A consumer brand sells toy-grade aircraft to beginners aged 14 and over, under its own name, and has them made under contract. It needs a folding camera quadcopter that goes in a coat pocket or day bag and is ready to fly within a minute. Owners fly indoors and outdoors in calm, dry weather, with the brand's 2.4 GHz handset and live pictures on a phone.

Beginners hit furniture, land hard and break blades. Indoors, the blades need protection that comes off for packing. The owner changes the battery without tools and a blade set with simple hand tools. The battery is charged outside the aircraft from a USB lead. The pilot must be able to tell nose from tail in the air.

The maker is a contract manufacturer of toys and small electronics. Nearby suppliers mould, cast, stamp, turn, plate, print and assemble circuits, and catalogue parts are easy to get.

| Need | Target or limit |
|---|---|
| Volume | 100,000 a year |
| Mass ready to fly | 140 g target without blade protection; 250 g limit with it |
| Supply | 3.7 V nominal |
| Electrical power in hover | 16 W |
| Flight on one charge | 9 min |
| Full-throttle lift | 0.65 N per rotor |
| Packed, removable items off | 185 × 140 × 65 mm |
| Length and width in flight, protection on | 370 mm each |
| Height standing | 140 mm |
| Camera above flat ground | at least 20 mm |
| Camera aim, set by hand | level to 50° down |
| Sideways push on blade protection | 1.4 N without touching a blade |
| Drop onto flat floor | 0.3 m, camera not touching |
| Blocked rotor | power cut within 0.5 s |

## Design

**What hover asks for**

At 140 g each rotor carries 0.34 N in hover. Full throttle asks for 0.65 N each, 2.6 N in all. The tight target is 16 W. It asks for large rotors, because the power to hold up a given weight falls as they grow.

With 65 mm propellers the ideal air power is about 8.9 W, so motor and blade together would have to be 56% efficient. That is out of reach for small brushed motors. With 150 mm propellers it is about 3.9 W, or 24%. Propellers of 170 mm would save a little more, but they would use up both the 185 mm packed length and the 370 mm flying width. I take 150 mm.

**Getting four large rotors into a bag**

Open, the rotors stand about 162 mm apart, which leaves about 11.5 mm between blade tips. A rigid frame would be 312 mm across the tips, so the arms must fold. Lift would turn an arm about a horizontal hinge, and a stop or catch would have to hold it. With vertical hinges the lift runs along the axis.

The hinges stand at x ±53.5 and y ±42 mm, and each rotor is 47.5 mm from its hinge. Folded straight along the fuselage, the two rotor axes on a flank would be 12 mm apart, but the pods are 23.8 mm across. Arms short enough to park the pods end to end (41 mm) would leave only 1 mm between left and right blade tips. So the front arms fold 14° inboard and the rear arms 11° outboard. The axes are then 25.0 mm apart and the pods clear by 1.2 mm. The rear arms must open first and fold last.

**Turning a 150 mm propeller with a small motor**

I estimate 7.5 mN m at 5,100 rpm for full lift. An 8.5 × 20 mm coreless motor of 12,000 rpm/V gives 0.8 mN m per ampere. Driving the propeller directly would take 9.4 A, and the motor stalls at 3.7 V / 0.45 Ω = 8.2 A. A brushless motor could drive it directly, but needs a three-phase controller each and a third heavy wire through each hinge.

I gear the brushed motor 6 to 1. At 90% gear efficiency it must give 7.5 / (6 × 0.9) = 1.4 mN m, which it does at 30,500 rpm and 1.9 A. A 9-tooth brass pinion drives a 54-tooth acetal gear of module 0.3. Nine teeth would be badly undercut, so the pinion is shifted by +0.4 and the gear by -0.4.

The 2 mm stainless shaft runs in two sintered bronze bushes in a nylon carrier. Tooth load puts about 1.8 N on the upper bush, or 0.3 MPa over its 2 × 3 mm. A washer and clip under the lower bush take the lift. Dogs on the propeller enter a slot in the gear's hub, so torque does not pass through the nut.

**An arm that stays open**

The arm is an ABS channel, 11 by 8.6 mm with 1.1 mm walls, closed below by a screwed cover. Lift makes 0.65 × 42 = 27 N mm where the arm meets its eye. The two ribs there would see about 3 MPa even if they carried it alone.

The eye turns on a 6 mm post of the lower shell. The back half of its ring is a leaf spring, whose tooth passes under a lug of the upper shell at each end of travel. At an estimated 9 N/mm and 0.9 mm of bend it presses with 8 N. On a 50° flank, with friction of 0.3, that needs about 0.16 N m, or 3.4 N at the pod. With the arm open the leaf stays bent by 0.3 mm, which holds the arm on its stop.

**Body, battery and wiring**

Two ABS shells with 1.2 mm walls meet at the arms' mid-plane. Six screws close them, four of them down the hinge posts. A blue canopy and a tail disc are screwed on from inside.

The 900 mAh cell, 53 × 25 × 9 mm, lies in a belly bay. Two foam pads on the door hold it up and give if it swells. A thumb hook frees the door, and the cell drops out with its plug. All four motors at their 2.5 A limit, with 0.35 A for the rest, draw 10.4 A. The cell is rated for 22 A and the XT30 plug for 15 A.

The flight board lies above the bay on soft washers. Four thin wires pass round each hinge post, clamped on both sides, with a loop of slack between. They feed the motor and a lamp under the pod, blue in front and red behind.

**Camera, legs and guards**

The camera sits in a 33 mm ball on a hollow neck. An O-ring squeezed by a fifth holds its tilt. The bracket slides into keyholes in the belly and a sprung button locks it, so it comes off for packing.

Two polypropylene legs plug into the belly. Four polypropylene guards slide onto the pod caps, with their hoops about 5 mm outside the blade tips. Four polypropylene bars click onto pegs under the hoops' ends and close the gaps between them, 176 mm in front and behind and 118 mm at the sides.

**Making 100,000 a year**

Every plastic piece we make is injection moulded, which asks for draft, even walls and few side slides. Only the lower shell and the door need slides for the hinge pin, and the camera bracket needs one for its pivot. ABS serves for shells and arms, and polypropylene for whatever must bend in a crash. The shaft is headed from wire, then rolled, turned and ground. Motors, pinions, bushes, cell, camera module, connectors and fasteners are bought.

**Assembly and repair**

Each arm is built first: carrier with motor and shaft from below, gear from above, then cover and cap. Switch and flight board go into the lower shell. The arms drop onto their posts and are plugged in, and the upper shell closes over them. Camera, battery, door, propellers and legs follow. An owner changes a propeller by unscrewing the dome and one M2 nut.

**Check against the brief**

*Size and aim.*
- Packed: met, 164 × 126 × 57 mm with legs, guards, bars and camera off and the blades turned lengthwise.
- In flight with guards and bars: met, 333 mm.
- Standing height: met, 125 mm.
- Camera above ground: met, 28.8 mm with the camera level and about 26 mm at 60° down, where the lens bezel is lowest.
- Aim: met, level to 60° down.

*Mass and power.*
- The 140 g target is missed. The pieces add up to an estimated 160 g, or 176 g with guards and bars, which meets the 250 g limit. The moulded pieces must together lose 20 g through thinner walls; how thin still survives a hard landing has to be tested.
- Hover power is missed too: (4 × 1.2 + 0.35) A × 3.7 V = 19 W. Losing the 20 g must cure this as well. Lift power falls with weight to the power 1.5, so at 140 g each motor would draw about 1.2 × (140 / 160)^1.5 = 0.98 A, which makes 15.8 W. That leaves almost no reserve and has to be measured.
- Nine minutes would use 0.77 of 0.90 Ah: to be tested, with little reserve. With guards and bars on, each motor would draw about 1.2 × (176 / 160)^1.5 = 1.38 A, and nine minutes would use (4 × 1.38 + 0.35) A × 0.15 h = 0.88 Ah, nearly the whole charge. Without the 20 g it would be 0.75 Ah; if that still fails the test, the cell must grow.
- Lift of 0.65 N: to be tested. It needs a blade efficiency of about 63%, which is ambitious; if the blades fall short, their pitch and width must change.
- Supply at 3.7 V: met, with one lithium polymer cell.

*Abuse.*
- Blocked rotor: to be tested. The controller limits the current to 2.5 A and stops all motors after 0.3 s.
- Push on a guard or a bar between two: to be tested. A fast crash, or a push from below, can still bend the hoop into the blades.
- Drop: to be tested. From 0.3 m, 176 g brings 0.5 J. If each leg gives way at an estimated 14 N, the body sinks about 20 mm of the 26 mm left at full tilt.

*Use and volume.*
- Battery by hand, propeller with simple tools, and lamps to tell nose from tail: met.
- Ready within a minute: to be tested. Four arms, four guards with the bars between them, two legs and the camera with its plug take time. If they need more than the minute, the guards and bars must become fewer pieces.
- Handset link and live pictures: to be tested, with a 2.4 GHz radio on the flight board and a 720p Wi-Fi camera.
- USB charging: open. The box needs a USB lead with a charging circuit for one lithium cell, which isn't among the model's parts yet. It must give 0.5 A, stop at 4.2 V and end in an XT30U-M, which fits the battery's plug. A full charge takes 0.9 Ah / 0.5 A = 1.8 h, and somewhat more because the current falls toward the end.
- 100,000 a year: not shown. The processes suit it, but the mould cavities and assembly stations for 400,000 arms a year have to be worked out.

Some weak spots stay open. Brushes wear, and the buyer must say how many hours the motors should last. Nothing is sealed against water, so it is for dry weather only. The slack in the hinge wires is only about 2 mm more than the open arm needs, by estimate; the tolerance on their length must be worked out against it.

Two others could hurt someone. Each hoop covers only the outer 100° of its rotor, so hoops alone would let a chair leg, a hand or a face reach the blades between them. The bars close these gaps at the height of the blades, at a cost of about 6.5 g and some set-up time. Fingers can still get in from above and below. I have to ask the buyer whether that will do indoors; if not, the guards need grilles. Each bar must go on with its rib upward: its eyes also fit upside down, and the rib then hangs below the blades and leaves the gap open at their height. The eyes must be changed to fit one way only. Both hands of propeller fit every shaft, so an owner can fit the wrong one. The aircraft would then tip over at take-off, so each propeller and the upper shell beside its arm carry matching raised letters, T for anticlockwise and X for clockwise. A hasty owner can still mix them up, so before release the dogs and slots must be made different for the two hands.

I haven't drawn the thinner walls, the one-way eyes or the different dogs and slots into the model that follows. All three hold up its release, because a finished mould is hard to alter.

design.py (build123d, millimetres) builds the pieces and their assembly, and ends with product, the parts list, where each made piece names the folder of its shop programs. Its other words: bodies: what moves as one, the first standing still; joins: how the copies of a body hold; joints: a tree, each at 0 in the pose drawn; stops: copies that meet at the end of a range; couples: gears, screws, belts and cables; followers: pushed along until they touch; cables: drawn only; order: each copy with the way it comes from, and how far; show: about six seconds of the product at work; beside: lies by the product; bends: pressed aside as the other moves; limbs: a latch, tab or flap that bends as part of its piece; yearly: how many are made in a year; spec: the ratings, loads, sizes and flows of such a product; drives: what moves each axis; balances: it walks, flies, swims or balances. Part 1 of 3:

FILE: design.py
"""The nose points to -x and the left side is -y. Heights count from the seam of the two shells
which is the mid-plane of the arms."""

import math
from functools import cache

from build123d import *


# ---- Mouldings and screws
WALL, POST_T = 1.2, 1.4  # walls, and the root of ribs that stand free
DRAFT, RIB_DRAFT = 1.0, 0.6
SCREW_D, SCREW_L = 1.7, 6  # thread-forming pan-head screws
PILOT_D, CLEAR_D, BOSS_D, SINK_D, WELL_D = 1.35, 1.9, 3.8, 3.8, 6.0

# ---- Axes
HINGE_X, HINGE_Y = 53.5, 42
ARM_L = 47.5
OPEN = 55  # an open arm's angle to the fuselage
FRONT, REAR, LEFT, RIGHT = -1, 1, -1, 1
FOLD = {FRONT: 14, REAR: -11}  # a folded arm's angle inboard; the two pods of a flank just clear each other
TRAVEL = {end: 180 - OPEN + FOLD[end] for end in FOLD}
CORNERS = [(FRONT, LEFT), (FRONT, RIGHT), (REAR, LEFT), (REAR, RIGHT)]

# ---- Fuselage: x, half width, the crease's y and z, height of the spine, extra wall under the canopy
BACK = [
    (-72, 1.6, 1.2, 1.2, 2.4, 0),
    (-70, 5.6, 2.6, 3.2, 5.8, 0),
    (-67, 9.4, 3.8, 6.0, 8.8, 0),
    (-62, 13.2, 5.4, 9.2, 12.0, 0),
    (-54, 16.4, 8.2, 12.0, 15.2, 0),
    (-44, 18.0, 11.2, 13.4, 17.6, 0),
    (-31, 18.2, 13.6, 13.8, 19.8, 1),
    (-14, 18.2, 15.0, 14.2, 22.2, 1),
    (2, 18.2, 15.3, 14.2, 23.5, 1),
    (16, 18.2, 15.2, 13.8, 23.3, 1),
    (26, 18.2, 14.4, 12.6, 22.1, 1),
    (33, 18.2, 13.0, 11.4, 20.4, 1),
    (41, 18.2, 10.0, 10.2, 17.0, 0.3),
    (47, 18.2, 4.0, 9.0, 11.0, 0),
]
# x, half width, depth of the belly
BELLY = [
    (-72, 1.6, 2.0), (-70, 5.6, 4.4), (-67, 9.4, 6.6), (-62, 13.2, 9.2), (-54, 16.4, 12.0), (-44, 18.0, 14.2),
    (-31, 18.2, 15), (-14, 18.2, 15), (50, 18.2, 15), (56, 17, 14.4), (60, 14, 12), (62.5, 10, 8.5), (63.5, 7, 5),
]
NOSE_X = BACK[0][0]
NOSE_STATIONS = [-72, -71.2, -70, -68, -65, -61, -56, -50, -43, -36, -28, -20]
CHIN_X, CHIN_D, CHIN_DEPTH, PIP_D, PIP_TOP = -60, 24.4, 5.8, 1.7, 3.9  # the band under the nose, and the pip on its tip

# ---- Stubs and knuckles
KNUCKLE_R, STUB_L, STUB_DEPTH, FORK = 11.3, 48, 6.8, 4.5
FLOOR = WALL - STUB_DEPTH
STUD_X, STUD_D, STUD_H = -11, 2.4, 2.4  # under each front stub
STUB_TOP, STUB_RISE, STUB_RIDGE = 7.6, 0.1, 0.9  # the front stubs' roof: height over the hinge, slope, height of its ridge
TAIL_X, TAIL_WAIST = 68.5, (63, 27)
WING = [(0, 14.2, 9.6), (14, 13.3, 8.8), (28, 10.4, 5.6), (42, 8.4, 2.6), (56, 7.2, 0.8)]  # y, height, fall to the trailing edge
WING_CREST = 40
GILL_W, GILL_FLOOR = 1.0, 5.4
GILLS = {  # each slit's ends, along and across its stub
    FRONT: [((-5.9, 3.0), (-6.9, -2.2)), ((-10.6, 3.4), (-12.0, -4.0)), ((-15.2, 3.8), (-17.2, -5.6))],
    REAR: [((-5.4, -3.8), (-5.4, -8.2)), ((-9.7, -3.4), (-9.7, -8.4)), ((-14.0, -3.0), (-14.0, -8.6))],
}
POST_D, POST_TOP, POST_PLAY, HINGE_SEAT = 6.0, 5.0, 0.2, 6.1
BODY_SCREWS = [(-58, 0), (59, 0)]
BODY_SEAT = -1.3
KEY_H, LOWER_KEYS, UPPER_KEYS = 2.0, [-56, -14.8, 9], [-3, 17]  # bevelled keys across the seam, at these x on both flanks
GUIDE_AT = (-21.5, 5)  # the clamp for an arm's wires, along and across its stub
# The corners of the wires' way, along and across: in an arm's eye, and in the stub's loop, whose slack opening the arm draws round the hub
EYE_WAY = [(15.5, 0), (8.2, -2.5), (7.2, 2.5), (6, 3.9)]
SLACK_LOOP = [(-7, -0.1), (-6.8, -2.2), (-3.5, -3.5), (-3, -9.1), (-10.8, -9.1), (-14.2, -3.2), *((GUIDE_AT[0] + x, -GUIDE_AT[1]) for x in (3.2, -4))]

# ---- Canopy and tail disc
CANOPY_T, CANOPY_GAP, CANOPY_LAND = 1.15, 0.1, 16.1
CANOPY_TIP, CANOPY_NOTCH, NOTCH_TIP = (-29.4, 0), (17, 2.3), (14.5, 0)
CANOPY_EDGE = [((-22.5, 8.0), (-13, 12.8)), ((-2, 13.5), (9, 13.6)), ((17.5, 12.2), (25, 10.0)), ((29.2, 7.2), (30.5, 3.2))]  # arcs: through, to
PAN_WINDOWS = [((-22, -14.5), (-5, 5)), ((-5.5, 5.5), (-9.5, 9.5)), ((7, 23), (4.6, 8.6)), ((7, 23), (-8.6, -4.6))]  # under the canopy
CANOPY_SCREWS, CANOPY_FOOT = [(-10, 0), (10, 0)], 15.4
DISC_X, DISC_D, DISC_TOP, DISC_H = 43, 19.6, 27, 2.8
STALK_X, STALK_D, STALK_FOOT, STALK_FLAT = 48.5, 4.5, 10.6, 1.7

# ---- Arm, from its hinge along +x
EYE_R, HUB_D = 9.9, 8.6
EYE_RING = (-0.1, 1.5)
BEAM_X, BEAM_W, BEAM_H = 8.2, 11, 8.6
BLOCK_X, BLOCK_W, BLOCK_LOW = 26.3, 12.8, -5.6
POD_D, POD_BORE, POD_NECK = 23.8, 21.6, 20.4
POD_LOW, POD_LEDGE, POD_TOP = -7.5, 3.5, 6.2
BOWL_LOW, FOOT_LOW = -10.5, -17.5
CUP_FLOOR, DUCT_FLOOR = -15.2, -16.1  # the bump under the pod is as deep as the motor and the leads from its end cap need
ARM_WALL = 1.1
# The detent: the back half of the eye's ring is a leaf spring, whose tooth passes under a lug of the upper shell at each end of travel
LEAF_SLOT_R, LEAF_SLOT_W, LEAF_ARC = 4.8, 1.2, 220
TOOTH_R, TOOTH_H, TOOTH_CREST, TOOTH_FLANK = (7.6, 9.7), 1.2, 0.3, 50
TOOTH_LIFT, TOOTH_PRELOAD = 0.9, (0.3, 0.02)  # how far the leaf is bent at the crest, and with the arm open and folded; 0.16 N m passes the crest
BRACES, VENT_D, VENT_R = [13.9, 22.7], 2.6, 8.2  # crossed ribs in the beam, and air holes under the pod
WIRE_D, GRIP_X, GRIP_GAP = 0.9, 19.5, 1.5  # AWG 26 wire, and its clamp on the arm cover
COVER_SCREWS = [(BLOCK_X + 4.1, BLOCK_LOW), (ARM_L + 8.3, -9.0)]  # x, and the height of the head's seat

# ---- Drive, about the rotor's axis
MODULE, PINION_TEETH, GEAR_TEETH, SHIFT, BACKLASH = 0.3, 9, 54, 0.4, 0.04
CENTRES = MODULE * (PINION_TEETH + GEAR_TEETH) / 2
MOTOR_X = ARM_L - CENTRES
MOTOR_D, MOTOR_L, MOTOR_FACE, SPINDLE_D, SPINDLE_L = 8.5, 20, 5.1, 1.0, 3.6  # 8520 coreless motor
PINION_Z, PINION_H, PINION_D = 5.5, 3.0, 3.45
GEAR_Z, GEAR_H, GEAR_HUB_D = 5.6, 2.0, 4.4
GEAR_HEADROOM = 0.8  # under the cap: in flight the gear rises with its shaft by the end play
SHAFT_D, SHAFT_LOW, SHAFT_TOP, THREAD_L = 2.0, -6.6, 34.5, 9  # M2 at the top
FLANGE_D, FLANGE_Z, FLANGE_H = 3.4, 4.5, 0.9
BUSH_D, BUSH_L, BUSH_RIM_D, BUSH_RIM = 4.0, 2.5, 5.0, 0.5  # flanged bush 2 x 4 x 3
TUBE_D, TUBE_END, SLEEVE_D, SLEEVE_LOW, LIP_TOP = 6.0, 4.0, 10.3, -2.6, -6.3
WASHER_T, END_PLAY, GROOVE_D, GROOVE_W = 0.3, 0.25, 1.5, 0.5  # ISO 7089 M2 and DIN 6799 1.5
GROOVE_TOP = -TUBE_END - BUSH_RIM - END_PLAY - WASHER_T
CAP_RING, CAP_TOP, CAP_FLAT_R, CAP_COLLAR_D, CAP_COLLAR_TOP = 8.7, 12.2, 8.6, 7.0, 16.0
CAP_SLOT_W, CAP_SLOT_R, CAP_NOTCH, CAP_RIBS, CAP_RIB_D = 4.4, 4.8, 5.6, 12, 1.0
CAP_SCREW_R, CAP_WELL_D, CAP_SEAT = 9.9, 3.6, 9.3  # the two stepped wells lie outside the gear
CAP_SCREW_L, CAP_BOSS_D, CAP_BOSS_LOW, GEAR_ROOM_D = 8, 3.6, 0.4, 17.2
CAP_ROOF, CAP_SKIRT, MOUTH_X, MOUTH_W = 1.4, 1.0, 7.2, 5.2  # the mouth takes a rotor guard's tongue

# ---- Propeller
PROP_R = 75
STEM_D, STEM_LOW, PROP_HUB_D, PROP_HUB_LOW, PROP_WAIST, PROP_HUB_TOP = 5.2, 16.5, 9.6, 22.7, 28, 31.5
DOG_W, DOG_H, CUP_D, NUT_SEAT = 1.4, 1.6, 7.2, 26.2
DOME_D, DOME_H, DOME_SHOULDER = 8.6, 5.9, (2.9, 4.3)
DOME_BOSS, DOME_TAP, DOME_HOLE, TAP_DRILL = 2.2, 6, 6.8, 1.6  # the dome screws onto the shaft's end
BLADE_PLAN = [(1.5, 3.0), (18.2, 8.4), (PROP_R, 3.7), (PROP_R, -4.4), (46, -7.3), (17, -11.2), (1.5, -3.0)]  # leading edge first
BLADE_CORNERS = [12, 2, 2, 200, 3.5]
LETTER_H, LETTER_R, LETTER_X = 0.4, 24, -22  # raised letters: their height, and their places on a blade and along a stub
# radius, height on the blade's axis, pitch angle, radius of the camber, thickness
BLADE = [
    (1, 28.2, 27, 60, 1.8), (9, 27.3, 30, 42, 1.4), (17.5, 26.2, 29.5, 36, 1.1), (30, 26.0, 27.5, 34, 1.0),
    (45, 25.9, 24.5, 32, 0.9), (60, 25.9, 19, 34, 0.85), (77, 25.9, 9.5, 40, 0.8),
]

# ---- Lamps
LENS_D, LENS_FLANGE_D, LENS_FLANGE = 6.0, 7.2, 1.05
LAMP_D, LAMP_T, LAMP_PADS = 7.2, 0.8, 2.45
LAMP_Z = FOOT_LOW + 1.0 + LENS_FLANGE

# ---- Battery bay
BAY_X, BAY_W, BAY_TOP, DECK_T = (-14, 53.8), 26.6, -1.5, 1.2
BAY_RIBS = [9, 31]
DECK_WINDOW, DECK_BAR = 16, 44
CELL, CELL_X, CELL_PLAY = (53, 25, 9), 22.8, 0.3  # 902550 lithium polymer cell, with its protection board folded onto its front end
CELL_TOP = BAY_TOP - 0.02
DOOR_GAP, DOOR_PIN, DOOR_PIN_D, DOOR_PIN_L, DOOR_BARREL_R = 0.25, (51.6, -13.2), 1.5, 32, 1.9
DOOR_OPEN, DOOR_STOP = 103, -12.4
CUSHION, CUSHION_X, CUSHION_SEAT = (8, 5, 4), (4, 38), BAY_TOP - CELL[2] - 2.9  # only this foam on the door holds the cell up, and it gives as the cell swells
LATCH_X, LATCH_T, LATCH_W, LATCH_BARB, LATCH_CATCH, LATCH_END = -11.3, 1.3, 8, 0.8, -15.05, -19.5
LEAD_D, LEAD_Y = 1.8, 13.2  # AWG 20 silicone wire, and its two clamps beside the deck
SWITCH_AT, SWITCH, SWITCH_TRAVEL = (55, 22.5), (8.6, 4.3, 4.0), 2.0  # SS12D00 slide switch

# ---- Flight board
BOARD_X, BOARD_W, BOARD_T, BOARD_Z = (-31, 26), 30, 0.8, 5.2
BOARD_HOLES, BOARD_HOLE_D = [(x, y) for x in (-16.5, BAY_RIBS[0]) for y in (-11, 11)], 2.0
DAMPER_D, DAMPER_T, DAMPER_FREE = 4.2, 0.8, 1.0
# JST EH for the arms, JST PH for the rest: ways, pitch, width, thickness, depth, depth of the solid back
ARM_JST, SWITCH_JST, CAMERA_JST = (4, 2.5, 12.5, 4.2, 8.2, 3.2), (2, 2.0, 5.9, 4.5, 6.0, 1.0), (3, 2.0, 7.9, 4.5, 6.0, 1.0)
XT_PITCH, XT_BODY, XT_DEPTH, XT_MATE, XT_GRIP, XT_CUP = 5, (5.2, 10.2), 9.4, 6, 2.6, 3.4  # XT30
ARM_SOCKET_Y, SWITCH_SOCKET_X, CAMERA_SOCKET_X, BATTERY_SOCKET_X, LEAD_PAD_X = 7.6, 13.8, -21, 12, 14.6
BAROMETER_AT, AERIAL_AT = (-15.5, 0), (-12.4, 9.4)

# ---- Camera
CAMERA_X, BALL_Z, BALL_R, BALL_FLAT = -27, -42.5, 16.7, 15.8  # a true sphere with two flats
BALL_RINGS = [9.0, 12.0, 14.3]
PAD, PAD_LOW = (21.4, 21), -18.5
BRACKET, BRACKET_LOW, NECK = (20, 15.6), -23, (9.2, 7.6)
LUG_X, LUG_L, LUG_T, LUG_TOE, SLIDE = (-3, 5.5), 3.0, 1.4, 1.1, 3.5  # the bracket goes up into four keyholes and slides aft
BUTTON_X, BUTTON_W, BUTTON_CATCH, BUTTON_ROOT = (-45.5, -38.7), 6.4, 0.75, -54  # the sprung button that drops in front of it
PICO_PITCH, PICO_PLUG, PICO_SOCKET, PICO_MATE = 1.25, (3.2, 5.5, 4.0), (4.0, 6.9, 9.5), 3.2  # Molex PicoBlade 51021 and 51047, 3 ways
TILT, PIVOT_D, PIVOT_BOSS_D, FRICTION_GAP = 60, 5.0, 7.8, 1.2
NECK_HALF = NECK[1] / 2 - (BRACKET_LOW - BALL_Z) * math.tan(math.radians(RIB_DRAFT))
NECK_BORE, NECK_WINDOW, NECK_WINDOW_UP = (7.0, 4.2), 6.2, 7.6  # both pass the camera's plug
BALL_SCREW = (5, -9)
BEZEL, BEZEL_R, BEZEL_DROP, BEZEL_X, BEZEL_FLANGE = (11.4, 17.4), 4.6, 1.2, (-17, -10.3), 1.0
CAMERA_BOARD, CAMERA_BOARD_X, LENS_BARREL_D = 17, (-7.8, -6.8), 5.4

# ---- Landing legs
STRUT = [(-87, 56.2, 60.7), (-74, 55.3, 60), (-61, 52.6, 57.6), (-45, 45.6, 51.3), (-29, 33.4, 40.4), (-17, 19.6, 28), (-13, 16, 23.2)]  # z, inner and outer y
LEG_X, LEG_T, TONGUE, TONGUE_BARB = 37.5, 3.0, (4.6, 5.4), 0.5
LEG_ROOT, TONGUE_Y, SKID_Y = STRUT[-1][0], STRUT[-1][1], 56
SKID_L, SKID_W, SKID_T, SKID_TIP, ANKLE_R = 80, 5, 1.6, 8, 2.8
SEAM_Z = 88

# ---- Rotor guards, about the rotor's axis, which slide onto the pod caps once the arms are open
GUARD_R, GUARD_FLANGE, GUARD_T, GUARD_Z, GUARD_ARC, GUARD_BEAD_D = 80.2, 4.6, 0.9, (23.8, 27.5), 100, 3.6
SPOKE_ANGLE, POST_W = 34, 2.0
SPOKE = [(12.4, 14.2, 5.4, 1.9), (30, 14.0, 5.0, 1.7), (55, 15.7, 4.0, 1.6), (81.6, 19.4, 2.6, 1.5)]  # radius, height of its back, depth, width
YOKE_R, YOKE_ARC, YOKE_TOP, YOKE_PINCH = (11.3, 13.1), 80, 14.8, 0.05
PRONG_Y, PRONG_END, PRONG_BARB, GUARD_TONGUE_X, GUARD_TONGUE_W = (3.75, 6.4), -3.8, 0.55, 3.0, MOUTH_W - 0.2
BAR_W, BAR_T, BAR_H, BAR_EYE_H, BAR_PEG_D = 5.0, 1.2, 6.5, 3.0, 2.3  # the bars between the hoops, and the pegs that hold them


# ---------------------------------------------------------------- features that recur


def slope(angle):
    return math.tan(math.radians(angle))


def polar(radius, angle):
    return radius * math.cos(math.radians(angle)), radius * math.sin(math.radians(angle))


class Peg(BasePartObject):
    """A boss or hole along z: d across at z0, narrowing by its draft toward z1."""

    def __init__(self, d, z0, z1, draft=RIB_DRAFT, mode=Mode.ADD):
        base, h = Plane((0, 0, z0), x_dir=(0.8, 0.6, 0), z_dir=(0, 0, z1 - z0)), abs(z1 - z0)
        solid = Solid.make_cone(d / 2, d / 2 - h * slope(draft), h, base) if draft else Solid.make_cylinder(d / 2, h, base)
        super().__init__(solid, mode=mode)


class Rib(BasePartObject):
    """A rib or pocket along z: x and y give its sides at z0, and it narrows by its draft toward z1."""

    def __init__(self, x, y, z0, z1, draft=RIB_DRAFT, mode=Mode.ADD):
        (x0, x1), (y0, y1) = (sorted(v) if isinstance(v, tuple) else (-v / 2, v / 2) for v in (x, y))
        ends = ((0, z0), (abs(z1 - z0) * slope(draft), z1))
        rims = [Wire.make_polygon([(x0 + t, y0 + t, z), (x1 - t, y0 + t, z), (x1 - t, y1 - t, z), (x0 + t, y1 - t, z)]) for t, z in ends]
        super().__init__(Solid.make_loft(rims, ruled=True), mode=mode)


def drafted(outline, inset, z0, z1, draft=DRAFT):
    """The solid on outline(inset) at z0, narrowing by its draft toward z1."""
    ends = ((inset, z0), (inset + abs(z1 - z0) * slope(draft), z1))
    return Solid.make_loft([outline(t).moved(Location((0, 0, z))) for t, z in ends], ruled=True)


def row_at(rows, x):
    """The row at x, on smooth curves through the rows that never overshoot them."""
    rates = [[(v - u) / (b[0] - a[0]) for u, v in zip(a, b)] for a, b in zip(rows, rows[1:])]
    slopes = [rates[0], *([2 * p * q / (p + q) if p * q > 0 else 0 for p, q in zip(a, b)] for a, b in zip(rates, rates[1:])), rates[-1]]
    k = min(max(sum(r[0] <= x for r in rows) - 1, 0), len(rows) - 2)
    h = rows[k + 1][0] - rows[k][0]
    t = (x - rows[k][0]) / h
    return [(1 + 2 * t) * (1 - t) ** 2 * a + t * (1 - t) ** 2 * h * p + t * t * (3 - 2 * t) * b + t * t * (t - 1) * h * q
            for a, b, p, q in zip(rows[k], rows[k + 1], slopes[k], slopes[k + 1])]


def lean_at(rows, x):
    """For each size of a row, how much of it a wall of 1 mm takes where the skin slopes."""
    return [math.hypot(1, (b - a) / 0.2) for a, b in zip(row_at(rows, x - 0.1), row_at(rows, x + 0.1))]


def hand_letter(hand, z0, z1):
    """The letter that pairs a propeller with its arm: T turns anticlockwise, X clockwise."""
    with BuildPart() as letter:
        if hand > 0:
            Rib(0.9, (-1.8, 1.4), z0, z1)
            Rib(3.6, (0.9, 1.8), z0, z1)
        else:
            with PolarLocations(0, 2, 45, 180):
                Rib(4.4, 0.9, z0, z1)
    return letter.part


# ---------------------------------------------------------------- the skin of the body


@cache
def back(inset=0.0, pan=0.0):
    """The upper fuselage: two cheeks and the spine, which meet in a crease. pan: a further inset under the canopy."""
    sections = []
    for x in NOSE_STATIONS + [-12, -4, 4, 12, 20, 27, 33, 38.5, 43, 47]:
        if x < NOSE_X + 1.5 * inset:
            continue
        _, w, y, z, h, under = row_at(BACK, x)
        lean, deep = lean_at(BACK, x), inset + pan * under
        normal = Vector(y / w**2, z / h**2).normalized() * deep
        w, y, z, h = w - inset * lean[1], y - normal.X * lean[2], z - normal.Y * lean[3], h - deep * lean[4]
        crown = z + (h - z) * 4 / 3
        cheek = [(w, 0), (w - 0.03 * z, 0.5 * z), (y + 0.6 * (w - y), 0.92 * z), (y, z)]
        curves = [cheek, [(y, z), (0.62 * y, crown), (-0.62 * y, crown), (-y, z)], [(-u, v) for u, v in cheek[::-1]]]
        sections.append(Wire([*(Edge.make_bezier(*((x, u, v) for u, v in c)) for c in curves), Edge.make_line((x, -w, 0), (x, w, 0))]))
    return Solid.make_loft(sections)


@cache
def belly(inset=0.0):
    """The lower fuselage."""
    sections = []
    for x in NOSE_STATIONS + [-10, 0, 10, 20, 30, 39, 46, 51.5, 55.5, 58.5, 60.8, 62.4, 63.5]:
        if not NOSE_X + 1.5 * inset <= x <= BELLY[-1][0] - 1.5 * inset:
            continue
        (_, w, d), lean = row_at(BELLY, x), lean_at(BELLY, x)
        w, d = w - inset * lean[1], d - inset * lean[2]
        side = [(w, 0), (w - 0.03 * d, -1.04 * d), (0.92 * w, -1.08 * d)]
        curve = side + [(-u, v) for u, v in side[::-1]]
        sections.append(Wire([Edge.make_bezier(*((x, u, v) for u, v in curve)), Edge.make_line((x, -w, 0), (x, w, 0))]))
    return Solid.make_loft(sections)


def knuckle(end, side):
    """A hinge's place, with +x along the open arm."""
    return Location((end * HINGE_X, side * HINGE_Y, 0), (0, 0, side * (90 - end * (90 - OPEN))))


def stub_plan(inset):
    """A front stub's outline, about its hinge."""
    r = KNUCKLE_R - inset
    corners = [(0, r), (-STUB_L + inset, r), (-STUB_L + inset, -r), (0, -r)]
    return Wire([Edge.make_three_point_arc((0, -r), (r, 0), (0, r)), *map(Edge.make_line, corners, corners[1:])])


def wing_plan(inset):
    """The outline of the two rear stubs and the tail between them."""
    r, hinge, turn = KNUCKLE_R - inset, Vector(HINGE_X, HINGE_Y), -12
    lead, trail = hinge + Vector(polar(r, OPEN + 90)), hinge + Vector(polar(r, turn))
    root = lead - Vector(polar(lead.Y / math.sin(math.radians(OPEN)) - 12, OPEN))
    waist, tail = Vector(TAIL_WAIST[0] - inset, TAIL_WAIST[1]), Vector(TAIL_X - inset, 0)
    flip = lambda p: Vector(p.X, -p.Y)
    heading = Vector(polar(1, turn - 90))
    edges = [Edge.make_spline([trail, waist, tail, flip(waist), flip(trail)], [heading, -flip(heading)])]
    crest = hinge + Vector(polar(r, OPEN))
    edges += [Edge.make_three_point_arc(flip(trail), flip(crest), flip(lead)), Edge.make_line(flip(lead), flip(root)), Edge.make_line(flip(root), root)]
    return Wire(edges + [Edge.make_line(root, lead), Edge.make_three_point_arc(lead, crest, trail)])


def stub_roof(inset):
    """What lies under a front stub's roof: two facets that rise toward the fuselage."""
    sections = []
    for x in (KNUCKLE_R + 2, -STUB_L - 2):
        eave, y = STUB_TOP - STUB_RISE * x - inset, KNUCKLE_R + 1
        sections.append(Wire.make_polygon([(x, y, -1), (x, y, eave - 0.3), (x, 0, eave + STUB_RIDGE), (x, -y, eave - 0.3), (x, -y, -1)]))
    return Solid.make_loft(sections, ruled=True)


def wing_roof(inset):
    """What lies under the crowned roof of the rear stubs, which rolls down to the tail."""
    sections, rows = [], [(-y, *rest) for y, *rest in WING[:0:-1]] + WING
    reach = TAIL_X - WING_CREST
    for y in range(-56, 57, 8):
        _, high, fall = row_at(rows, y)
        points = []
        for x in (10, 20, 30, 40, 47, 53, 58, 63, 67, 71):
            u = max(x - WING_CREST, 0) / reach
            points.append((x, y, high - fall * u**3 - inset * math.hypot(1, 3 * fall * u**2 / reach)))
        (x0, _, _), (x1, _, _) = points[0], points[-1]
        corners = [points[-1], (x1, y, -3), (x0, y, -3), points[0]]
        sections.append(Wire([Edge.make_spline(points, parameters=[p[0] for p in points]), *map(Edge.make_line, corners, corners[1:])]))
    return Solid.make_loft(sections)


@cache
def upper_skin(inset=0.0, pan=0.0):
    """Fuselage, stubs and tail above the seam, as one solid."""
    stub = drafted(stub_plan, inset, 0, 18).intersect(stub_roof(inset))
    wing = drafted(wing_plan, inset, 0, 18).intersect(wing_roof(inset))
    with BuildPart() as skin:
        add(back(inset, pan))
        add(wing)
        with Locations(knuckle(FRONT, LEFT), knuckle(FRONT, RIGHT)):
            add(stub)
    return skin.part


@cache
def lower_skin(inset=0.0):
    """Belly, chin, stubs, tail and camera pad below the seam, as one solid."""
    with BuildPart() as skin:
        add(belly(inset))
        with Locations((CHIN_X, 0)):
            Peg(CHIN_D - 2.6 * inset, 0, inset - CHIN_DEPTH, 2)
        add(drafted(wing_plan, inset, 0, inset - STUB_DEPTH))
        with Locations(knuckle(FRONT, LEFT), knuckle(FRONT, RIGHT)):
            add(drafted(stub_plan, inset, 0, inset - STUB_DEPTH))
        with BuildSketch(Plane.XY.offset(-10)):
            with Locations((CAMERA_X, 0)):
                RectangleRounded(PAD[0] - 2 * inset, PAD[1] - 2 * inset, 3 - inset)
        extrude(amount=PAD_LOW + inset + 10, taper=DRAFT)
    return skin.part


def arm_sweep(end, side, way):
    """The window that an arm needs in the upper (way 1) or lower (-1) shell; its two ends are the hinge's stops."""
    hand, travel, half = end * side, TRAVEL[end], BEAM_W / 2 + 0.02 + FORK * slope(DRAFT)

    def outline(inset):
        inner = Vector(polar(half - inset, travel + 90))
        points = [(0, inset - half), (16, inset - half), (16, 28), tuple(inner + Vector(polar(30, travel)))[:2], tuple(inner)[:2]]
        return Wire.make_polygon([(x, hand * y, 0) for x, y in points])

    return drafted(outline, 0, 0, way * FORK).moved(knuckle(end, side))


def gills():
    """Three slits in the roof of each stub."""
    slits = []
    for end, side in CORNERS:
        for a, b in GILLS[end]:
            a, b = Vector(a[0], side * a[1]), Vector(b[0], side * b[1])
            place = knuckle(end, side) * Location((a + b) / 2, (0, 0, math.degrees(math.atan2((b - a).Y, (b - a).X))))
            slits.append(place * Rib((b - a).length, GILL_W, GILL_FLOOR, 16, -RIB_DRAFT, mode=Mode.PRIVATE))
    return slits


def key_places(stations):
    """Places on the inside of both flanks at the seam, with +x out through the wall."""
    places = []
    for x in stations:
        lean = lean_at(BELLY, x)[1]
        y, turn = row_at(BELLY, x)[1] - WALL * lean, 90 + math.degrees(math.acos(1 / lean))
        places += [Location((x, side * y, 0), (0, 0, side * turn)) for side in (LEFT, RIGHT)]
    return places


def seam_key(way):
    """The end of a rib that crosses the seam, up (way 1) or down, and leads the other shell's wall in."""
    with BuildPart() as key:
        with BuildSketch(Plane.XZ):
            corners = [(-1.6, 0), (-0.08, 0), (-0.12, way * 0.9), (-0.7, way * KEY_H), (-1.55, way * KEY_H)]
            Polygon(*corners[::way], align=None)
        extrude(amount=POST_T / 2, both=True)
    return key.part


def detent_lug(reach):
    """A lug under the knuckle's roof, on -x out to reach, with the flanks of the arm's tooth."""
    tip = EYE_RING[1] + TOOTH_H - TOOTH_LIFT
    with BuildPart() as lug:
        with BuildSketch(Plane.YZ):
            Polygon(*((way * (TOOTH_CREST / 2 + rise / slope(TOOTH_FLANK)), tip + rise) for way, rise in ((-1, 10), (-1, 0), (1, 0), (1, 10))), align=None)
        extrude(amount=-KNUCKLE_R)
        Rib((0.1 - TOOTH_R[0], -reach), 2.6, 11, tip, mode=Mode.INTERSECT)
    return lug.part


def canopy_plan(gap):
    """The canopy's outline, pointed in front and notched behind, grown by gap."""
    with BuildSketch() as plan:
        with BuildLine():
            start = CANOPY_TIP
            for through, to in CANOPY_EDGE:
                ThreePointArc(start, through, to)
                start = to
            Polyline(start, CANOPY_NOTCH, NOTCH_TIP)
            mirror(about=Plane.XZ)
        make_face()
        if gap:
            offset(amount=gap, kind=Kind.INTERSECTION)
    return plan.sketch


# ---------------------------------------------------------------- body


def make_upper_shell():
    with BuildPart() as recess:
        extrude(canopy_plan(CANOPY_GAP).moved(Location((0, 0, 12))), amount=14, dir=(0, 0, 1))
        add(back(CANOPY_T + 0.05), mode=Mode.SUBTRACT)
    # from the middle of the tooth to that of a lug, with the arm on either stop
    opened, folded = (TOOTH_CREST + (TOOTH_LIFT - preload) / slope(TOOTH_FLANK) for preload in TOOTH_PRELOAD)
    with BuildPart() as inside:  # bosses, lugs and ribs
        for end, side in CORNERS:
            hand, place = end * side, knuckle(end, side)
            with Locations(place):
                Peg(HUB_D, 11, BEAM_H / 2 + 0.15)
                Rib((0.2 - TOOTH_R[0], -1.3 - TOOTH_R[0]), (-hand * opened, -hand * KNUCKLE_R), 11, EYE_RING[1] + TOOTH_H + 0.4)  # braces the open arm's lug
            add(place * Pos(0, -hand * opened) * detent_lug(TOOTH_R[1] + 0.2))
            add(place * Rot(0, 0, hand * TRAVEL[end]) * Pos(0, hand * folded) * detent_lug(KNUCKLE_R))
        with Locations(*key_places(UPPER_KEYS)):
            Rib((-1.8, WALL), POST_T + 0.35, 14, 0)
        with Locations(*BODY_SCREWS):
            Peg(BOSS_D + 0.3, 15, 0)
        with Locations(*CANOPY_SCREWS):
            Peg(WELL_D + 0.4, 24, CANOPY_FOOT - WALL)
        with Locations((STALK_X, 0)):
            Peg(STALK_D + 2 * WALL + 0.2, 16, STALK_FOOT - WALL)
        with Locations(SWITCH_AT):  # two posts hold the switch down in its pocket
            with GridLocations(7, 0, 2, 1):
                Rib(1.6, 3.4, 13, FLOOR + SWITCH[2])
        add(upper_skin(WALL / 2, CANOPY_T) + Pos(SWITCH_AT) * Box(12, 6, 8, mode=Mode.PRIVATE), mode=Mode.INTERSECT)
    with BuildPart() as letters:  # raised on the stubs' roofs, to match the propellers
        for end, side in CORNERS:
            add(knuckle(end, side) * Pos(LETTER_X, 0) * hand_letter(end * side, 5, 16))
        add(Pos(0, 0, LETTER_H) * upper_skin(), mode=Mode.INTERSECT)
    with BuildPart() as shell:
        add(upper_skin())
        with Locations((NOSE_X + 0.6, 0)):
            Peg(PIP_D, 0, PIP_TOP, 4)
        add(letters.part)
        add(upper_skin(WALL, CANOPY_T), mode=Mode.SUBTRACT)
        add([arm_sweep(end, side, 1) for end, side in CORNERS], mode=Mode.SUBTRACT)
        add(inside.part)
        with Locations(*key_places(UPPER_KEYS)):
            add(seam_key(-1))
        add(recess.part, mode=Mode.SUBTRACT)
        add(gills(), mode=Mode.SUBTRACT)
        for x, y in PAN_WINDOWS:
            Rib(x, y, 14, 26, 0, mode=Mode.SUBTRACT)
        with Locations(*(knuckle(*corner) for corner in CORNERS)):
            Peg(SINK_D, 11, HINGE_SEAT, mode=Mode.SUBTRACT)
            Peg(CLEAR_D, 11, 4, 0, mode=Mode.SUBTRACT)
            Peg(POST_D - 0.15, POST_TOP, 4, -20, mode=Mode.SUBTRACT)  # a flared seat for the post's top
        with Locations(*BODY_SCREWS):
            Peg(PILOT_D + 0.1, 0, 9.8, DRAFT, mode=Mode.SUBTRACT)
        with Locations(*CANOPY_SCREWS):
            Peg(BOSS_D + 0.4, 24, CANOPY_FOOT, mode=Mode.SUBTRACT)
            Peg(CLEAR_D, 24, 12, 0, mode=Mode.SUBTRACT)
        add(stalk_socket(), mode=Mode.SUBTRACT)
        with Locations((STALK_X, 0)):
            Peg(CLEAR_D, 16, 8, 0, mode=Mode.SUBTRACT)
    return shell.part


def stalk_socket():
    """The keyed seat of the tail disc's stalk."""
    with BuildPart() as socket:
        with Locations((STALK_X, 0)):
            Peg(STALK_D + 0.1, STALK_FOOT, 16, -RIB_DRAFT)
            Rib((STALK_FLAT + 0.05, 5), 8, STALK_FOOT, 16, mode=Mode.SUBTRACT)
    return socket.part


def bay():
    """The battery's room, open at the belly."""
    return Rib(BAY_X, BAY_W, -16, BAY_TOP, mode=Mode.PRIVATE)


def door_latch():
    """A hook that hangs before the door: a square barb, a ramp under it, and a tab that the thumb pushes forward."""
    front, barb = LATCH_X - LATCH_T, LATCH_X + LATCH_BARB
    with BuildPart() as latch:
        with BuildSketch(Plane.XZ):
            Polygon((front - 0.45, BAY_TOP), (front, LATCH_CATCH), (front + 0.05, LATCH_END), (LATCH_X, LATCH_END), (LATCH_X + 0.05, LATCH_CATCH - 2.1),
                    (barb, LATCH_CATCH - 0.5), (barb, LATCH_CATCH), (LATCH_X, LATCH_CATCH), (LATCH_X - 0.15, BAY_TOP), align=None)
        extrude(amount=LATCH_W, both=True)
        Rib(BAY_X, LATCH_W, BAY_TOP, LATCH_END, mode=Mode.INTERSECT)
    return latch.part


def button_hollow():
    """The inside of the camera's release button."""
    return Rib((BUTTON_X[0] + WALL, BUTTON_X[1] - WALL), BUTTON_W - 2 * WALL, -11, PAD_LOW - BUTTON_CATCH + WALL, mode=Mode.PRIVATE)


def leg_sockets():
    """The sockets for the legs' tongues."""
    return [Rib((x - TONGUE[0] / 2 - 0.15, x + TONGUE[0] / 2 + 0.15), (side * (TONGUE_Y - 0.15), side * (TONGUE_Y + TONGUE[1] + 0.15)), -16, FLOOR, mode=Mode.PRIVATE)
            for x in (-LEG_X, LEG_X) for side in (LEFT, RIGHT)]


def make_lower_shell():
    deck_top, cell_ends = BAY_TOP + DECK_T, [CELL_X + end * (CELL[0] / 2 + CELL_PLAY) for end in (FRONT, REAR)]
    keys = [*key_places(LOWER_KEYS), Location((TAIL_X - WALL, 0, 0))]
    with BuildPart() as inside:  # bulkheads, ribs and screw wells
        for x in ((BAY_X[0] - 1.4, BAY_X[0] + 0.3), (BAY_X[1] - 0.3, BAY_X[1] + 1.3), *((x - 0.8, x + 0.8) for x in BAY_RIBS)):
            Rib(x, 36, -16, deck_top)
        with Locations(*keys):
            Rib((-1.8, WALL), POST_T + 0.4, -16, 0)
        with Locations(*BODY_SCREWS):
            Peg(WELL_D + 0.3, -16, 0)
        Rib((BAY_X[1], BODY_SCREWS[1][0]), 3, -16, deck_top)
        with Locations(*BOARD_HOLES[:2]):
            Peg(BOSS_D + 0.8, -16, deck_top, 1.2)
        with GridLocations(2 * LEG_X, 2 * TONGUE_Y + TONGUE[1], 2, 2):
            Rib(TONGUE[0] + 3, TONGUE[1] + 3, -16, FLOOR)
        add(lower_skin(WALL / 2), mode=Mode.INTERSECT)
    with BuildPart() as ears:  # for the door's pin
        Rib((DOOR_PIN[0] - 2.1, DOOR_PIN[0] + 2.1), DOOR_PIN_L + 0.4, -7.5, DOOR_PIN[1] - DOOR_BARREL_R - 0.1)
        fillet(ears.faces().sort_by(Axis.Z)[0].edges().filter_by(Axis.Y), 1.6)
    with BuildPart() as shell:
        add(lower_skin())
        with GridLocations(2 * LEG_X, 2 * TONGUE_Y + TONGUE[1], 2, 2):
            Rib(TONGUE[0] + 3.1, TONGUE[1] + 3.1, -STUB_DEPTH + 0.3, LEG_ROOT)
        with Locations(*(knuckle(FRONT, side) * Pos(STUD_X, 0) for side in (LEFT, RIGHT))):
            Peg(STUD_D, -STUB_DEPTH, -STUB_DEPTH - STUD_H, 3)
        add(ears.part)
        Rib(BUTTON_X, BUTTON_W, -12, PAD_LOW - BUTTON_CATCH)
        add(lower_skin(WALL), mode=Mode.SUBTRACT)
        add([arm_sweep(end, side, -1) for end, side in CORNERS], mode=Mode.SUBTRACT)
        add(inside.part)
        with Locations(*keys):
            add(seam_key(1))
        add(bay(), mode=Mode.SUBTRACT)
        # deck over the battery, open in the middle for its plug, and the stops at the cell's ends
        Rib((cell_ends[0] - POST_T, BAY_X[1] + 0.5), BAY_W - 0.2, BAY_TOP, deck_top, 0)
        Rib((BAY_X[0] + 5, DECK_BAR), DECK_WINDOW, BAY_TOP, deck_top, 0, mode=Mode.SUBTRACT)
        for side in (LEFT, RIGHT):
            Rib((cell_ends[0] - POST_T, cell_ends[0]), (side * DECK_WINDOW / 2, side * CELL[1] / 2), BAY_TOP, BAY_TOP - 6)
            Rib((cell_ends[1], BAY_X[1] + 0.5), (side * 6, side * (6 + POST_T)), BAY_TOP, BAY_TOP - 6)
        # two slotted posts clamp the battery's leads before they reach the board
        with Locations(*((BAY_RIBS[1], side * LEAD_Y) for side in (LEFT, RIGHT))):
            Rib(POST_T, LEAD_D + 2 * POST_T - 0.2, deck_top, BOARD_Z + 0.4)
            Rib(3, LEAD_D - 0.35, BOARD_Z - LEAD_D, BOARD_Z + 1, -RIB_DRAFT, mode=Mode.SUBTRACT)
        # the door's stops and latch, the board's bosses and the hole for the door's pin
        with GridLocations(0, 12, 1, 2):
            Rib((BAY_X[0] - 0.5, BAY_X[0] + 1.8), POST_T, BAY_TOP, DOOR_STOP)
        Rib((BAY_X[0] - 0.5, LATCH_X - 0.15), 12 + POST_T, BAY_TOP, deck_top, 0)
        add(door_latch())
        with Locations(*BOARD_HOLES):
            Peg(BOSS_D + 0.1, deck_top, BOARD_Z - DAMPER_T, 1.5)
            Peg(PILOT_D + 0.1, BOARD_Z - DAMPER_T, deck_top - 0.3, 1.2, mode=Mode.SUBTRACT)
        with Locations(Plane.XZ * Location(DOOR_PIN)):
            Peg(DOOR_PIN_D - 0.04, -20, 20, 0, mode=Mode.SUBTRACT)
        # hinge posts, each with a lead-in, and the clamps that keep the arms' wires below the seam
        with Locations(*(knuckle(*corner) for corner in CORNERS)):
            Peg(HUB_D, FLOOR - 0.3, -BEAM_H / 2, 0)
            Peg(POST_D, -BEAM_H / 2, POST_TOP - 0.3, DRAFT)
            Peg(POST_D - 0.35, POST_TOP - 0.3, POST_TOP, 45)
            Peg(PILOT_D + 0.1, POST_TOP, HINGE_SEAT - SCREW_L - 0.7, 1.2, mode=Mode.SUBTRACT)
            Peg(3.4, -STUB_DEPTH, -1.8, 1.5, mode=Mode.SUBTRACT)
        with Locations(*(knuckle(end, side) * Pos(GUIDE_AT[0], -end * side * GUIDE_AT[1]) for end, side in CORNERS)):
            with GridLocations(0, GRIP_GAP + POST_T, 1, 2):
                Rib(2.4, POST_T, FLOOR, 0.6)
        with Locations(*BODY_SCREWS):
            Peg(SINK_D + 0.3, -16, BODY_SEAT, mode=Mode.SUBTRACT)
            Peg(CLEAR_D, -16, 0, 0, mode=Mode.SUBTRACT)
        # pocket and slot for the switch
        with Locations(SWITCH_AT):
            Rib(SWITCH[0] + 2 * POST_T + 0.2, SWITCH[1] + 2 * POST_T + 0.2, FLOOR - 0.3, FLOOR + 2.8, DRAFT)
            Rib(SWITCH[0] + 0.2, SWITCH[1] + 0.2, FLOOR + 3, FLOOR, 0, mode=Mode.SUBTRACT)
            Rib(SWITCH_TRAVEL + 2.4, 2.3, FLOOR, -STUB_DEPTH, 0, mode=Mode.SUBTRACT)
        # the camera's pad: four keyholes, and an opening that passes either end of its lead
        with Locations((CAMERA_X, 0)):
            pad, face = (PAD_LOW, PAD_LOW + WALL), BRACKET[1] / 2
            for x, side in ((x, side) for x in LUG_X for side in (LEFT, RIGHT)):
                entry, inner = x - SLIDE - LUG_L / 2 - 0.15, side * (face - LUG_T - 0.1)
                Rib((entry, x + LUG_L / 2 + 0.03), (inner, side * (face + 0.1)), *pad, 0, mode=Mode.SUBTRACT)
                Rib((entry, entry + LUG_L + 0.3), (inner, side * (face + LUG_TOE + 0.15)), *pad, 0, mode=Mode.SUBTRACT)
            Rib((-SLIDE - PICO_SOCKET[0] / 2 - 0.6, PICO_SOCKET[0] / 2 + 0.6), CAMERA_JST[2] + 0.6, *pad, 0, mode=Mode.SUBTRACT)
        # a slot round the button leaves it on a springy strip of the belly
        with BuildSketch(Plane.XY.offset(PAD_LOW + 2)):
            with Locations((BUTTON_ROOT, 0)):
                Rectangle(BUTTON_X[1] + 1 - BUTTON_ROOT, BUTTON_W + 2, align=(Align.MIN, Align.CENTER))
                Rectangle(BUTTON_X[1] - BUTTON_ROOT, BUTTON_W, align=(Align.MIN, Align.CENTER), mode=Mode.SUBTRACT)
        extrude(amount=7, mode=Mode.SUBTRACT)
        add(button_hollow(), mode=Mode.SUBTRACT)
        add(leg_sockets(), mode=Mode.SUBTRACT)
    return shell.part


def make_canopy():
    with BuildPart() as bosses:
        with Locations(*CANOPY_SCREWS):
            Peg(BOSS_D + 0.1, 24, CANOPY_FOOT)
        add(back(CANOPY_T / 2), mode=Mode.INTERSECT)
    with BuildPart() as canopy:
        extrude(canopy_plan(0).moved(Location((0, 0, CANOPY_LAND))), amount=10, dir=(0, 0, 1))
        add(back(), mode=Mode.INTERSECT)
        add(back(CANOPY_T), mode=Mode.SUBTRACT)
        add(bosses.part)
        for x, y in CANOPY_SCREWS:
            with Locations((x, y)):
                Peg(PILOT_D + 0.1, CANOPY_FOOT, row_at(BACK, x)[4] - CANOPY_T - 0.05, DRAFT, mode=Mode.SUBTRACT)
    return canopy.part


def make_tail_disc():
    with BuildPart() as disc:
        with Locations((DISC_X, 0)):
            Peg(DISC_D, DISC_TOP - DISC_H, DISC_TOP, DRAFT)
            fillet(disc.faces().sort_by(Axis.Z)[-1].edges(), 0.7)
            Peg(DISC_D - 2 * WALL, DISC_TOP - DISC_H, DISC_TOP - WALL, DRAFT, mode=Mode.SUBTRACT)
        with Locations((STALK_X, 0)):
            for angle, reach in ((180, 14.6), (145, 13.2), (215, 13.2), (0, 3.6)):  # ribs from the stalk to the rim
                with PolarLocations(0, 1, angle):
                    Rib((0, reach), 1.1, DISC_TOP - WALL, DISC_TOP - DISC_H)
            Peg(STALK_D, STALK_FOOT, DISC_TOP - WALL, -RIB_DRAFT)
            Rib((STALK_FLAT, 5), 8, STALK_FOOT, STALK_FOOT + 4.5, mode=Mode.SUBTRACT)
            with PolarLocations(STALK_D / 2 + 0.3, 4, 45):  # flutes
                Peg(1.9, STALK_FOOT, DISC_TOP - DISC_H - 0.2, mode=Mode.SUBTRACT)
            Peg(PILOT_D, STALK_FOOT, STALK_FOOT + 8, 0, mode=Mode.SUBTRACT)
    return disc.part


def make_battery_door():
    side, front = BAY_W / 2 - DOOR_GAP, BAY_X[0] + DOOR_GAP
    with BuildPart() as inside:
        with Locations(*((x, 0) for x in CUSHION_X)):
            Rib(CUSHION[0] + 0.2, CUSHION[1] + 0.2, -16, CUSHION_SEAT)
        with GridLocations(0, 12, 1, 2):
            Rib((front + 0.1, front + 2.4), 2.4, -16, DOOR_STOP)
        add(belly(WALL / 2), mode=Mode.INTERSECT)
    with BuildPart() as door:
        Rib((front, DOOR_PIN[0] - 0.4), 2 * side, -16, -8, 0)
        add(belly(), mode=Mode.INTERSECT)
        add(belly(WALL), mode=Mode.SUBTRACT)
        add(inside.part)
        with BuildSketch(Plane.XZ):  # the hinge's barrel
            with Locations(DOOR_PIN):
                Circle(DOOR_BARREL_R)
                Rectangle(DOOR_BARREL_R, DOOR_BARREL_R, align=(Align.MAX, Align.MIN))
        extrude(amount=side + 0.05, both=True)
        Rib((BAY_X[0], LATCH_X + 0.1), LATCH_W + 0.5, -16, -12, 0, mode=Mode.SUBTRACT)  # notch for the latch
        with Locations(*((LATCH_X + 5 + 2.5 * k, 0) for k in range(3))):  # ridges for a thumbnail
            Rib(1.0, 9, -14.5, -15.6, 5)
        with Locations(Plane.XZ * Location(DOOR_PIN)):
            for way in (-1, 1):
                Peg(DOOR_PIN_D + 0.2, 0, way * BAY_W / 2, -0.55, mode=Mode.SUBTRACT)
    return door.part


# ---------------------------------------------------------------- legs and guards


def strut_rows():
    """A strut's height, with its inner and outer y, at even steps."""
    return [row_at(STRUT, STRUT[0][0] + (LEG_ROOT - STRUT[0][0]) * k / 12) for k in range(13)]


def make_landing_leg():
    """The right leg, in place: two bowed struts on a skid, each with a split, barbed tongue."""
    catch, half, sections = FLOOR + 0.05, TONGUE[0] / 2, []
    for z, inner, outer in strut_rows():
        edge = LEG_T / 2 - (outer - inner) * slope(DRAFT)
        sections.append(Wire.make_polygon([(-LEG_T / 2, inner, z), (LEG_T / 2, inner, z), (edge, outer, z), (-edge, outer, z)]))
    with BuildPart() as strut:
        add(Solid.make_loft(sections))
        with BuildSketch(Plane.XZ.offset(-TONGUE_Y)):
            Polygon((0, LEG_ROOT - 2.4), (LEG_T / 2 + 0.1, LEG_ROOT - 2.4), (half + 0.8, LEG_ROOT - 1), (half + 0.8, LEG_ROOT), (half, LEG_ROOT), (half, catch),
                    (half + TONGUE_BARB, catch + TONGUE_BARB), (half + TONGUE_BARB, catch + 0.7), (half - 0.3, catch + 2.1), (half - 1.15, catch + 2.1),
                    (half - 1.45, LEG_ROOT + 0.4), (0, LEG_ROOT + 0.4), align=None)
            mirror(about=Plane.YZ)
        extrude(amount=-TONGUE[1], taper=RIB_DRAFT)
        with BuildSketch(Plane.YZ):  # a round lug outside the foot
            with Locations((SKID_Y + SKID_W - 0.3, SKID_T + ANKLE_R + 0.8 - SEAM_Z)):
                Circle(ANKLE_R)
        extrude(amount=LEG_T / 2 - 0.3, both=True)
    with BuildPart() as leg:
        with BuildSketch(Plane.XZ.offset(-SKID_Y)):  # the skid, turned up at both ends
            with Locations((0, SKID_TIP - SEAM_Z)):
                SlotCenterToCenter(SKID_L, 2 * SKID_TIP)
                SlotCenterToCenter(SKID_L, 2 * (SKID_TIP - SKID_T), mode=Mode.SUBTRACT)
            with Locations((0, SKID_TIP - SEAM_Z - 2)):
                Rectangle(2 * SKID_L, 2 * SKID_TIP, align=(Align.CENTER, Align.MIN), mode=Mode.SUBTRACT)
        extrude(amount=-SKID_W, taper=DRAFT)
        with GridLocations(2 * LEG_X, 0, 2, 1):
            add(strut.part)
    return leg.part


def guard_back():
    """The rows of a guard's spoke, at even steps."""
    first, last = SPOKE[0][0], SPOKE[-1][0]
    return [row_at(SPOKE, first + (last - first) * k / 8) for k in range(9)]

def make_rotor_guard():
    """A flanged hoop on two deep spokes. Its fork pinches the cap's roof between a tongue and two prongs, which click round the collar."""
    (low, top), outer, foot = GUARD_Z, GUARD_R + GUARD_FLANGE, CAP_RING + 0.05
    sections = []
    for r, high, deep, wide in guard_back():
        keel = wide / 2 - deep * slope(DRAFT)
        sections.append(Wire.make_polygon([(r, -wide / 2, high), (r, wide / 2, high), (r, keel, high - deep), (r, -keel, high - deep)]))
    with BuildPart() as spoke:
        add(Solid.make_loft(sections))
        ends = ((top, GUARD_R - 0.1, outer - 0.15, POST_W / 2), (SPOKE[-1][1] - SPOKE[-1][2] - 0.6, GUARD_R - 0.25, GUARD_R + 2.2, POST_W / 2 - 0.15))
        add(Solid.make_loft([Wire.make_polygon([(a, -y, z), (b, -y, z), (b, y, z), (a, y, z)]) for z, a, b, y in ends], ruled=True))  # the post under the hoop
    with BuildPart() as bead:
        Peg(GUARD_BEAD_D, top, low - 0.3)
        fillet(bead.faces().sort_by(Axis.Z)[0].edges(), 1.1)
        swell = low - 0.6 - BAR_EYE_H  # on a peg under the bead; a bar's eye clicks over it
        Peg(BAR_PEG_D, low + 0.6, swell - 0.2, 0)
        Peg(BAR_PEG_D + 0.2, swell, swell + 0.2, 30)
        Peg(BAR_PEG_D + 0.2, swell, swell - 0.8, 15)
    with BuildPart() as guard:
        with BuildSketch(Plane.XZ.rotated((0, 0, -GUARD_ARC / 2))):
            Polygon((GUARD_R, top), (GUARD_R, top - GUARD_T), (outer - GUARD_T - 0.1, top - GUARD_T), (outer - GUARD_T - 0.05, low), (outer - 0.05, low), (outer, top), align=None)
        revolve(axis=Axis.Z, revolution_arc=GUARD_ARC)
        with PolarLocations(outer - 1.4, 2, -GUARD_ARC / 2, 2 * GUARD_ARC):  # a bead blunts each end
            add(bead.part)
        with BuildSketch(Plane.XZ.rotated((0, 0, -YOKE_ARC / 2))):
            Polygon((YOKE_R[0] + 0.05, YOKE_TOP), (YOKE_R[0], CAP_TOP), (YOKE_R[0] + 0.06, foot), (YOKE_R[1] - 0.1, foot), (YOKE_R[1], YOKE_TOP), align=None)
        revolve(axis=Axis.Z, revolution_arc=YOKE_ARC)
        with PolarLocations(0, 2, -SPOKE_ANGLE, 4 * SPOKE_ANGLE):
            add(spoke.part)
        with BuildSketch(Plane.XY.offset(CAP_TOP)):  # the prongs, with a ramp on both sides of each barb, 35 degrees at the tip and 45 behind
            inner, barb = PRONG_Y[0], PRONG_Y[0] - PRONG_BARB
            Polygon((YOKE_R[0] + 0.4, inner), (YOKE_R[0] - 1, PRONG_Y[1]), (PRONG_END, PRONG_Y[1] - 0.8), (PRONG_END, inner + 0.5),
                    (PRONG_END + 1.5, barb), (PRONG_END + 2.1, barb), (PRONG_END + 2.1 + PRONG_BARB, inner), align=None)
            mirror(about=Plane.XZ)
        extrude(amount=YOKE_TOP - CAP_TOP, dir=(0, 0, 1))
        with BuildSketch(Plane.XZ):  # the tongue, whose shoulder stops on the roof's edge
            grip = CAP_TOP - CAP_ROOF + YOKE_PINCH
            Polygon((GUARD_TONGUE_X, foot + 0.5), (GUARD_TONGUE_X + 1, foot), (YOKE_R[0] + 0.6, foot), (YOKE_R[0] + 0.6, CAP_TOP), (MOUTH_X + 0.05, CAP_TOP - 0.6),
                    (MOUTH_X + 0.05, grip), (GUARD_TONGUE_X + 1, grip), (GUARD_TONGUE_X, grip - 0.5), align=None)
        extrude(amount=GUARD_TONGUE_W / 2, both=True)
    return guard.part


def hoop_end(way):
    """Where the right rear hoop ends in flight, toward the left one (way -1) or the front one (1)."""
    return Vector(HINGE_X, HINGE_Y) + Vector(polar(ARM_L, OPEN)) + Vector(polar(GUARD_R + GUARD_FLANGE - 1.4, OPEN + way * GUARD_ARC / 2))


def guard_bar(span):
    """A bar between two hoops: a flange, an upright rib that reaches the blades' height, and an eye at each end."""
    with BuildPart() as bar:
        Rib(span, BAR_W, 0, BAR_T)
        Rib(span - BAR_W + 0.2, BAR_T, 0, BAR_H)
        with GridLocations(span, 0, 2, 1):
            Peg(BAR_W + 0.2, 0, BAR_EYE_H)
            Peg(BAR_PEG_D + 0.05, 0, BAR_EYE_H, 0, mode=Mode.SUBTRACT)
    return bar.part


def make_long_guard_bar():
    return guard_bar(2 * hoop_end(-1).Y)


def make_short_guard_bar():
    return guard_bar(2 * hoop_end(1).X)


# ---------------------------------------------------------------- arm


def make_arm():
    top, (ring_low, ring_top) = BEAM_H / 2, EYE_RING
    heel = ARM_WALL - top + 0.1
    with BuildPart() as arm:
        Rib((BEAM_X, BLOCK_X + 1), BEAM_W, -top, top, DRAFT)
        Rib((BLOCK_X, ARM_L), BLOCK_W, BLOCK_LOW, POD_TOP)
        edges = arm.edges().filter_by(Axis.X)
        fillet([e for e in edges if e.center().Z > 0 and abs(e.center().Y) > 5], 0.6)
        with Locations((ARM_L, 0)):
            Peg(POD_D, POD_LOW, POD_TOP)
        with GridLocations(0, BLOCK_W - 0.8, 1, 2):  # beads where the block meets the pod
            with Locations((MOTOR_X - 0.2, 0)):
                Peg(2.6, BLOCK_LOW, POD_TOP)
        # the eye: a thin ring on a hub, tied to the beam by two ribs; a slot frees its back half, which bears the detent's tooth
        Peg(2 * EYE_R, ring_low, ring_top, 0)
        with BuildSketch(Plane.XY.offset(ring_low)):
            SlotArc(Edge.make_circle(LEAF_SLOT_R, start_angle=180 - LEAF_ARC / 2, end_angle=180 + LEAF_ARC / 2), LEAF_SLOT_W)
        extrude(amount=ring_top - ring_low, mode=Mode.SUBTRACT)
        with BuildSketch(Plane.YZ.offset(-TOOTH_R[0])):
            with Locations((0, ring_top)):
                Trapezoid(TOOTH_CREST + 2 * TOOTH_H / slope(TOOTH_FLANK), TOOTH_H, TOOTH_FLANK, align=(Align.CENTER, Align.MIN))
        extrude(amount=TOOTH_R[0] - TOOTH_R[1])
        Peg(HUB_D, ring_low, heel)
        Peg(HUB_D, ring_low, top)
        with GridLocations(0, 5.6, 1, 2):
            Rib((1.5, BEAM_X + 0.6), 1.6, ring_low, top)
        # rooms for the wires, the motor and the carrier, all open below
        Rib((BEAM_X + ARM_WALL, BLOCK_X + 2), BEAM_W - 2 * ARM_WALL, BLOCK_LOW, top - ARM_WALL, mode=Mode.SUBTRACT)
        Rib((BEAM_X - 1, BEAM_X + 2), BEAM_W - 2 * ARM_WALL - 0.1, -top, ring_low, mode=Mode.SUBTRACT)
        Rib((BLOCK_X + ARM_WALL, ARM_L - 5), BLOCK_W - 2, POD_LOW, MOTOR_FACE + 0.05, mode=Mode.SUBTRACT)
        Peg(2 * EYE_R + 0.3, -top, heel, 0, mode=Mode.SUBTRACT)
        Peg(POST_D + POST_PLAY - 0.04, heel, top, DRAFT, mode=Mode.SUBTRACT)
        with Locations((ARM_L, 0)):
            Peg(POD_BORE, POD_LOW, POD_LEDGE, mode=Mode.SUBTRACT)
            Peg(POD_NECK, POD_TOP, POD_LEDGE, 0, mode=Mode.SUBTRACT)
        with Locations((MOTOR_X, 0)):
            Peg(PINION_D + 1, POD_TOP, MOTOR_FACE, 0, mode=Mode.SUBTRACT)
        # crossed ribs against twist
        with Locations(*((x, 0) for x in BRACES)):
            with PolarLocations(0, 2, 45, 180):
                Rib(12.6, 1.15, top - ARM_WALL, ring_low + 0.1)
        # bosses for the cap's screws, cut back beside the gear
        with Locations((ARM_L, 0)):
            with PolarLocations(CAP_SCREW_R, 2, 90):
                Peg(CAP_BOSS_D, POD_TOP, POD_LEDGE, 0)
                Peg(CAP_BOSS_D, POD_LEDGE, CAP_BOSS_LOW)
                Peg(PILOT_D, POD_TOP, CAP_BOSS_LOW, 0, mode=Mode.SUBTRACT)
            Peg(GEAR_ROOM_D, POD_TOP, GEAR_Z - 0.5, 0, mode=Mode.SUBTRACT)
        # bosses for the cover's screws
        with Locations((COVER_SCREWS[0][0], 0)):
            Peg(BOSS_D, MOTOR_FACE + 0.3, BLOCK_LOW + ARM_WALL)
            Peg(PILOT_D + 0.1, BLOCK_LOW + ARM_WALL, MOTOR_FACE - 0.1, DRAFT, mode=Mode.SUBTRACT)
        with Locations((COVER_SCREWS[1][0], 0)):
            Peg(BOSS_D + 0.2, POD_LEDGE, POD_LOW)
            Rib((0, 2.9), BOSS_D - 0.2, POD_LEDGE, POD_LOW)
            Peg(PILOT_D, POD_LOW, POD_LEDGE - 2, 0, mode=Mode.SUBTRACT)
    return arm.part
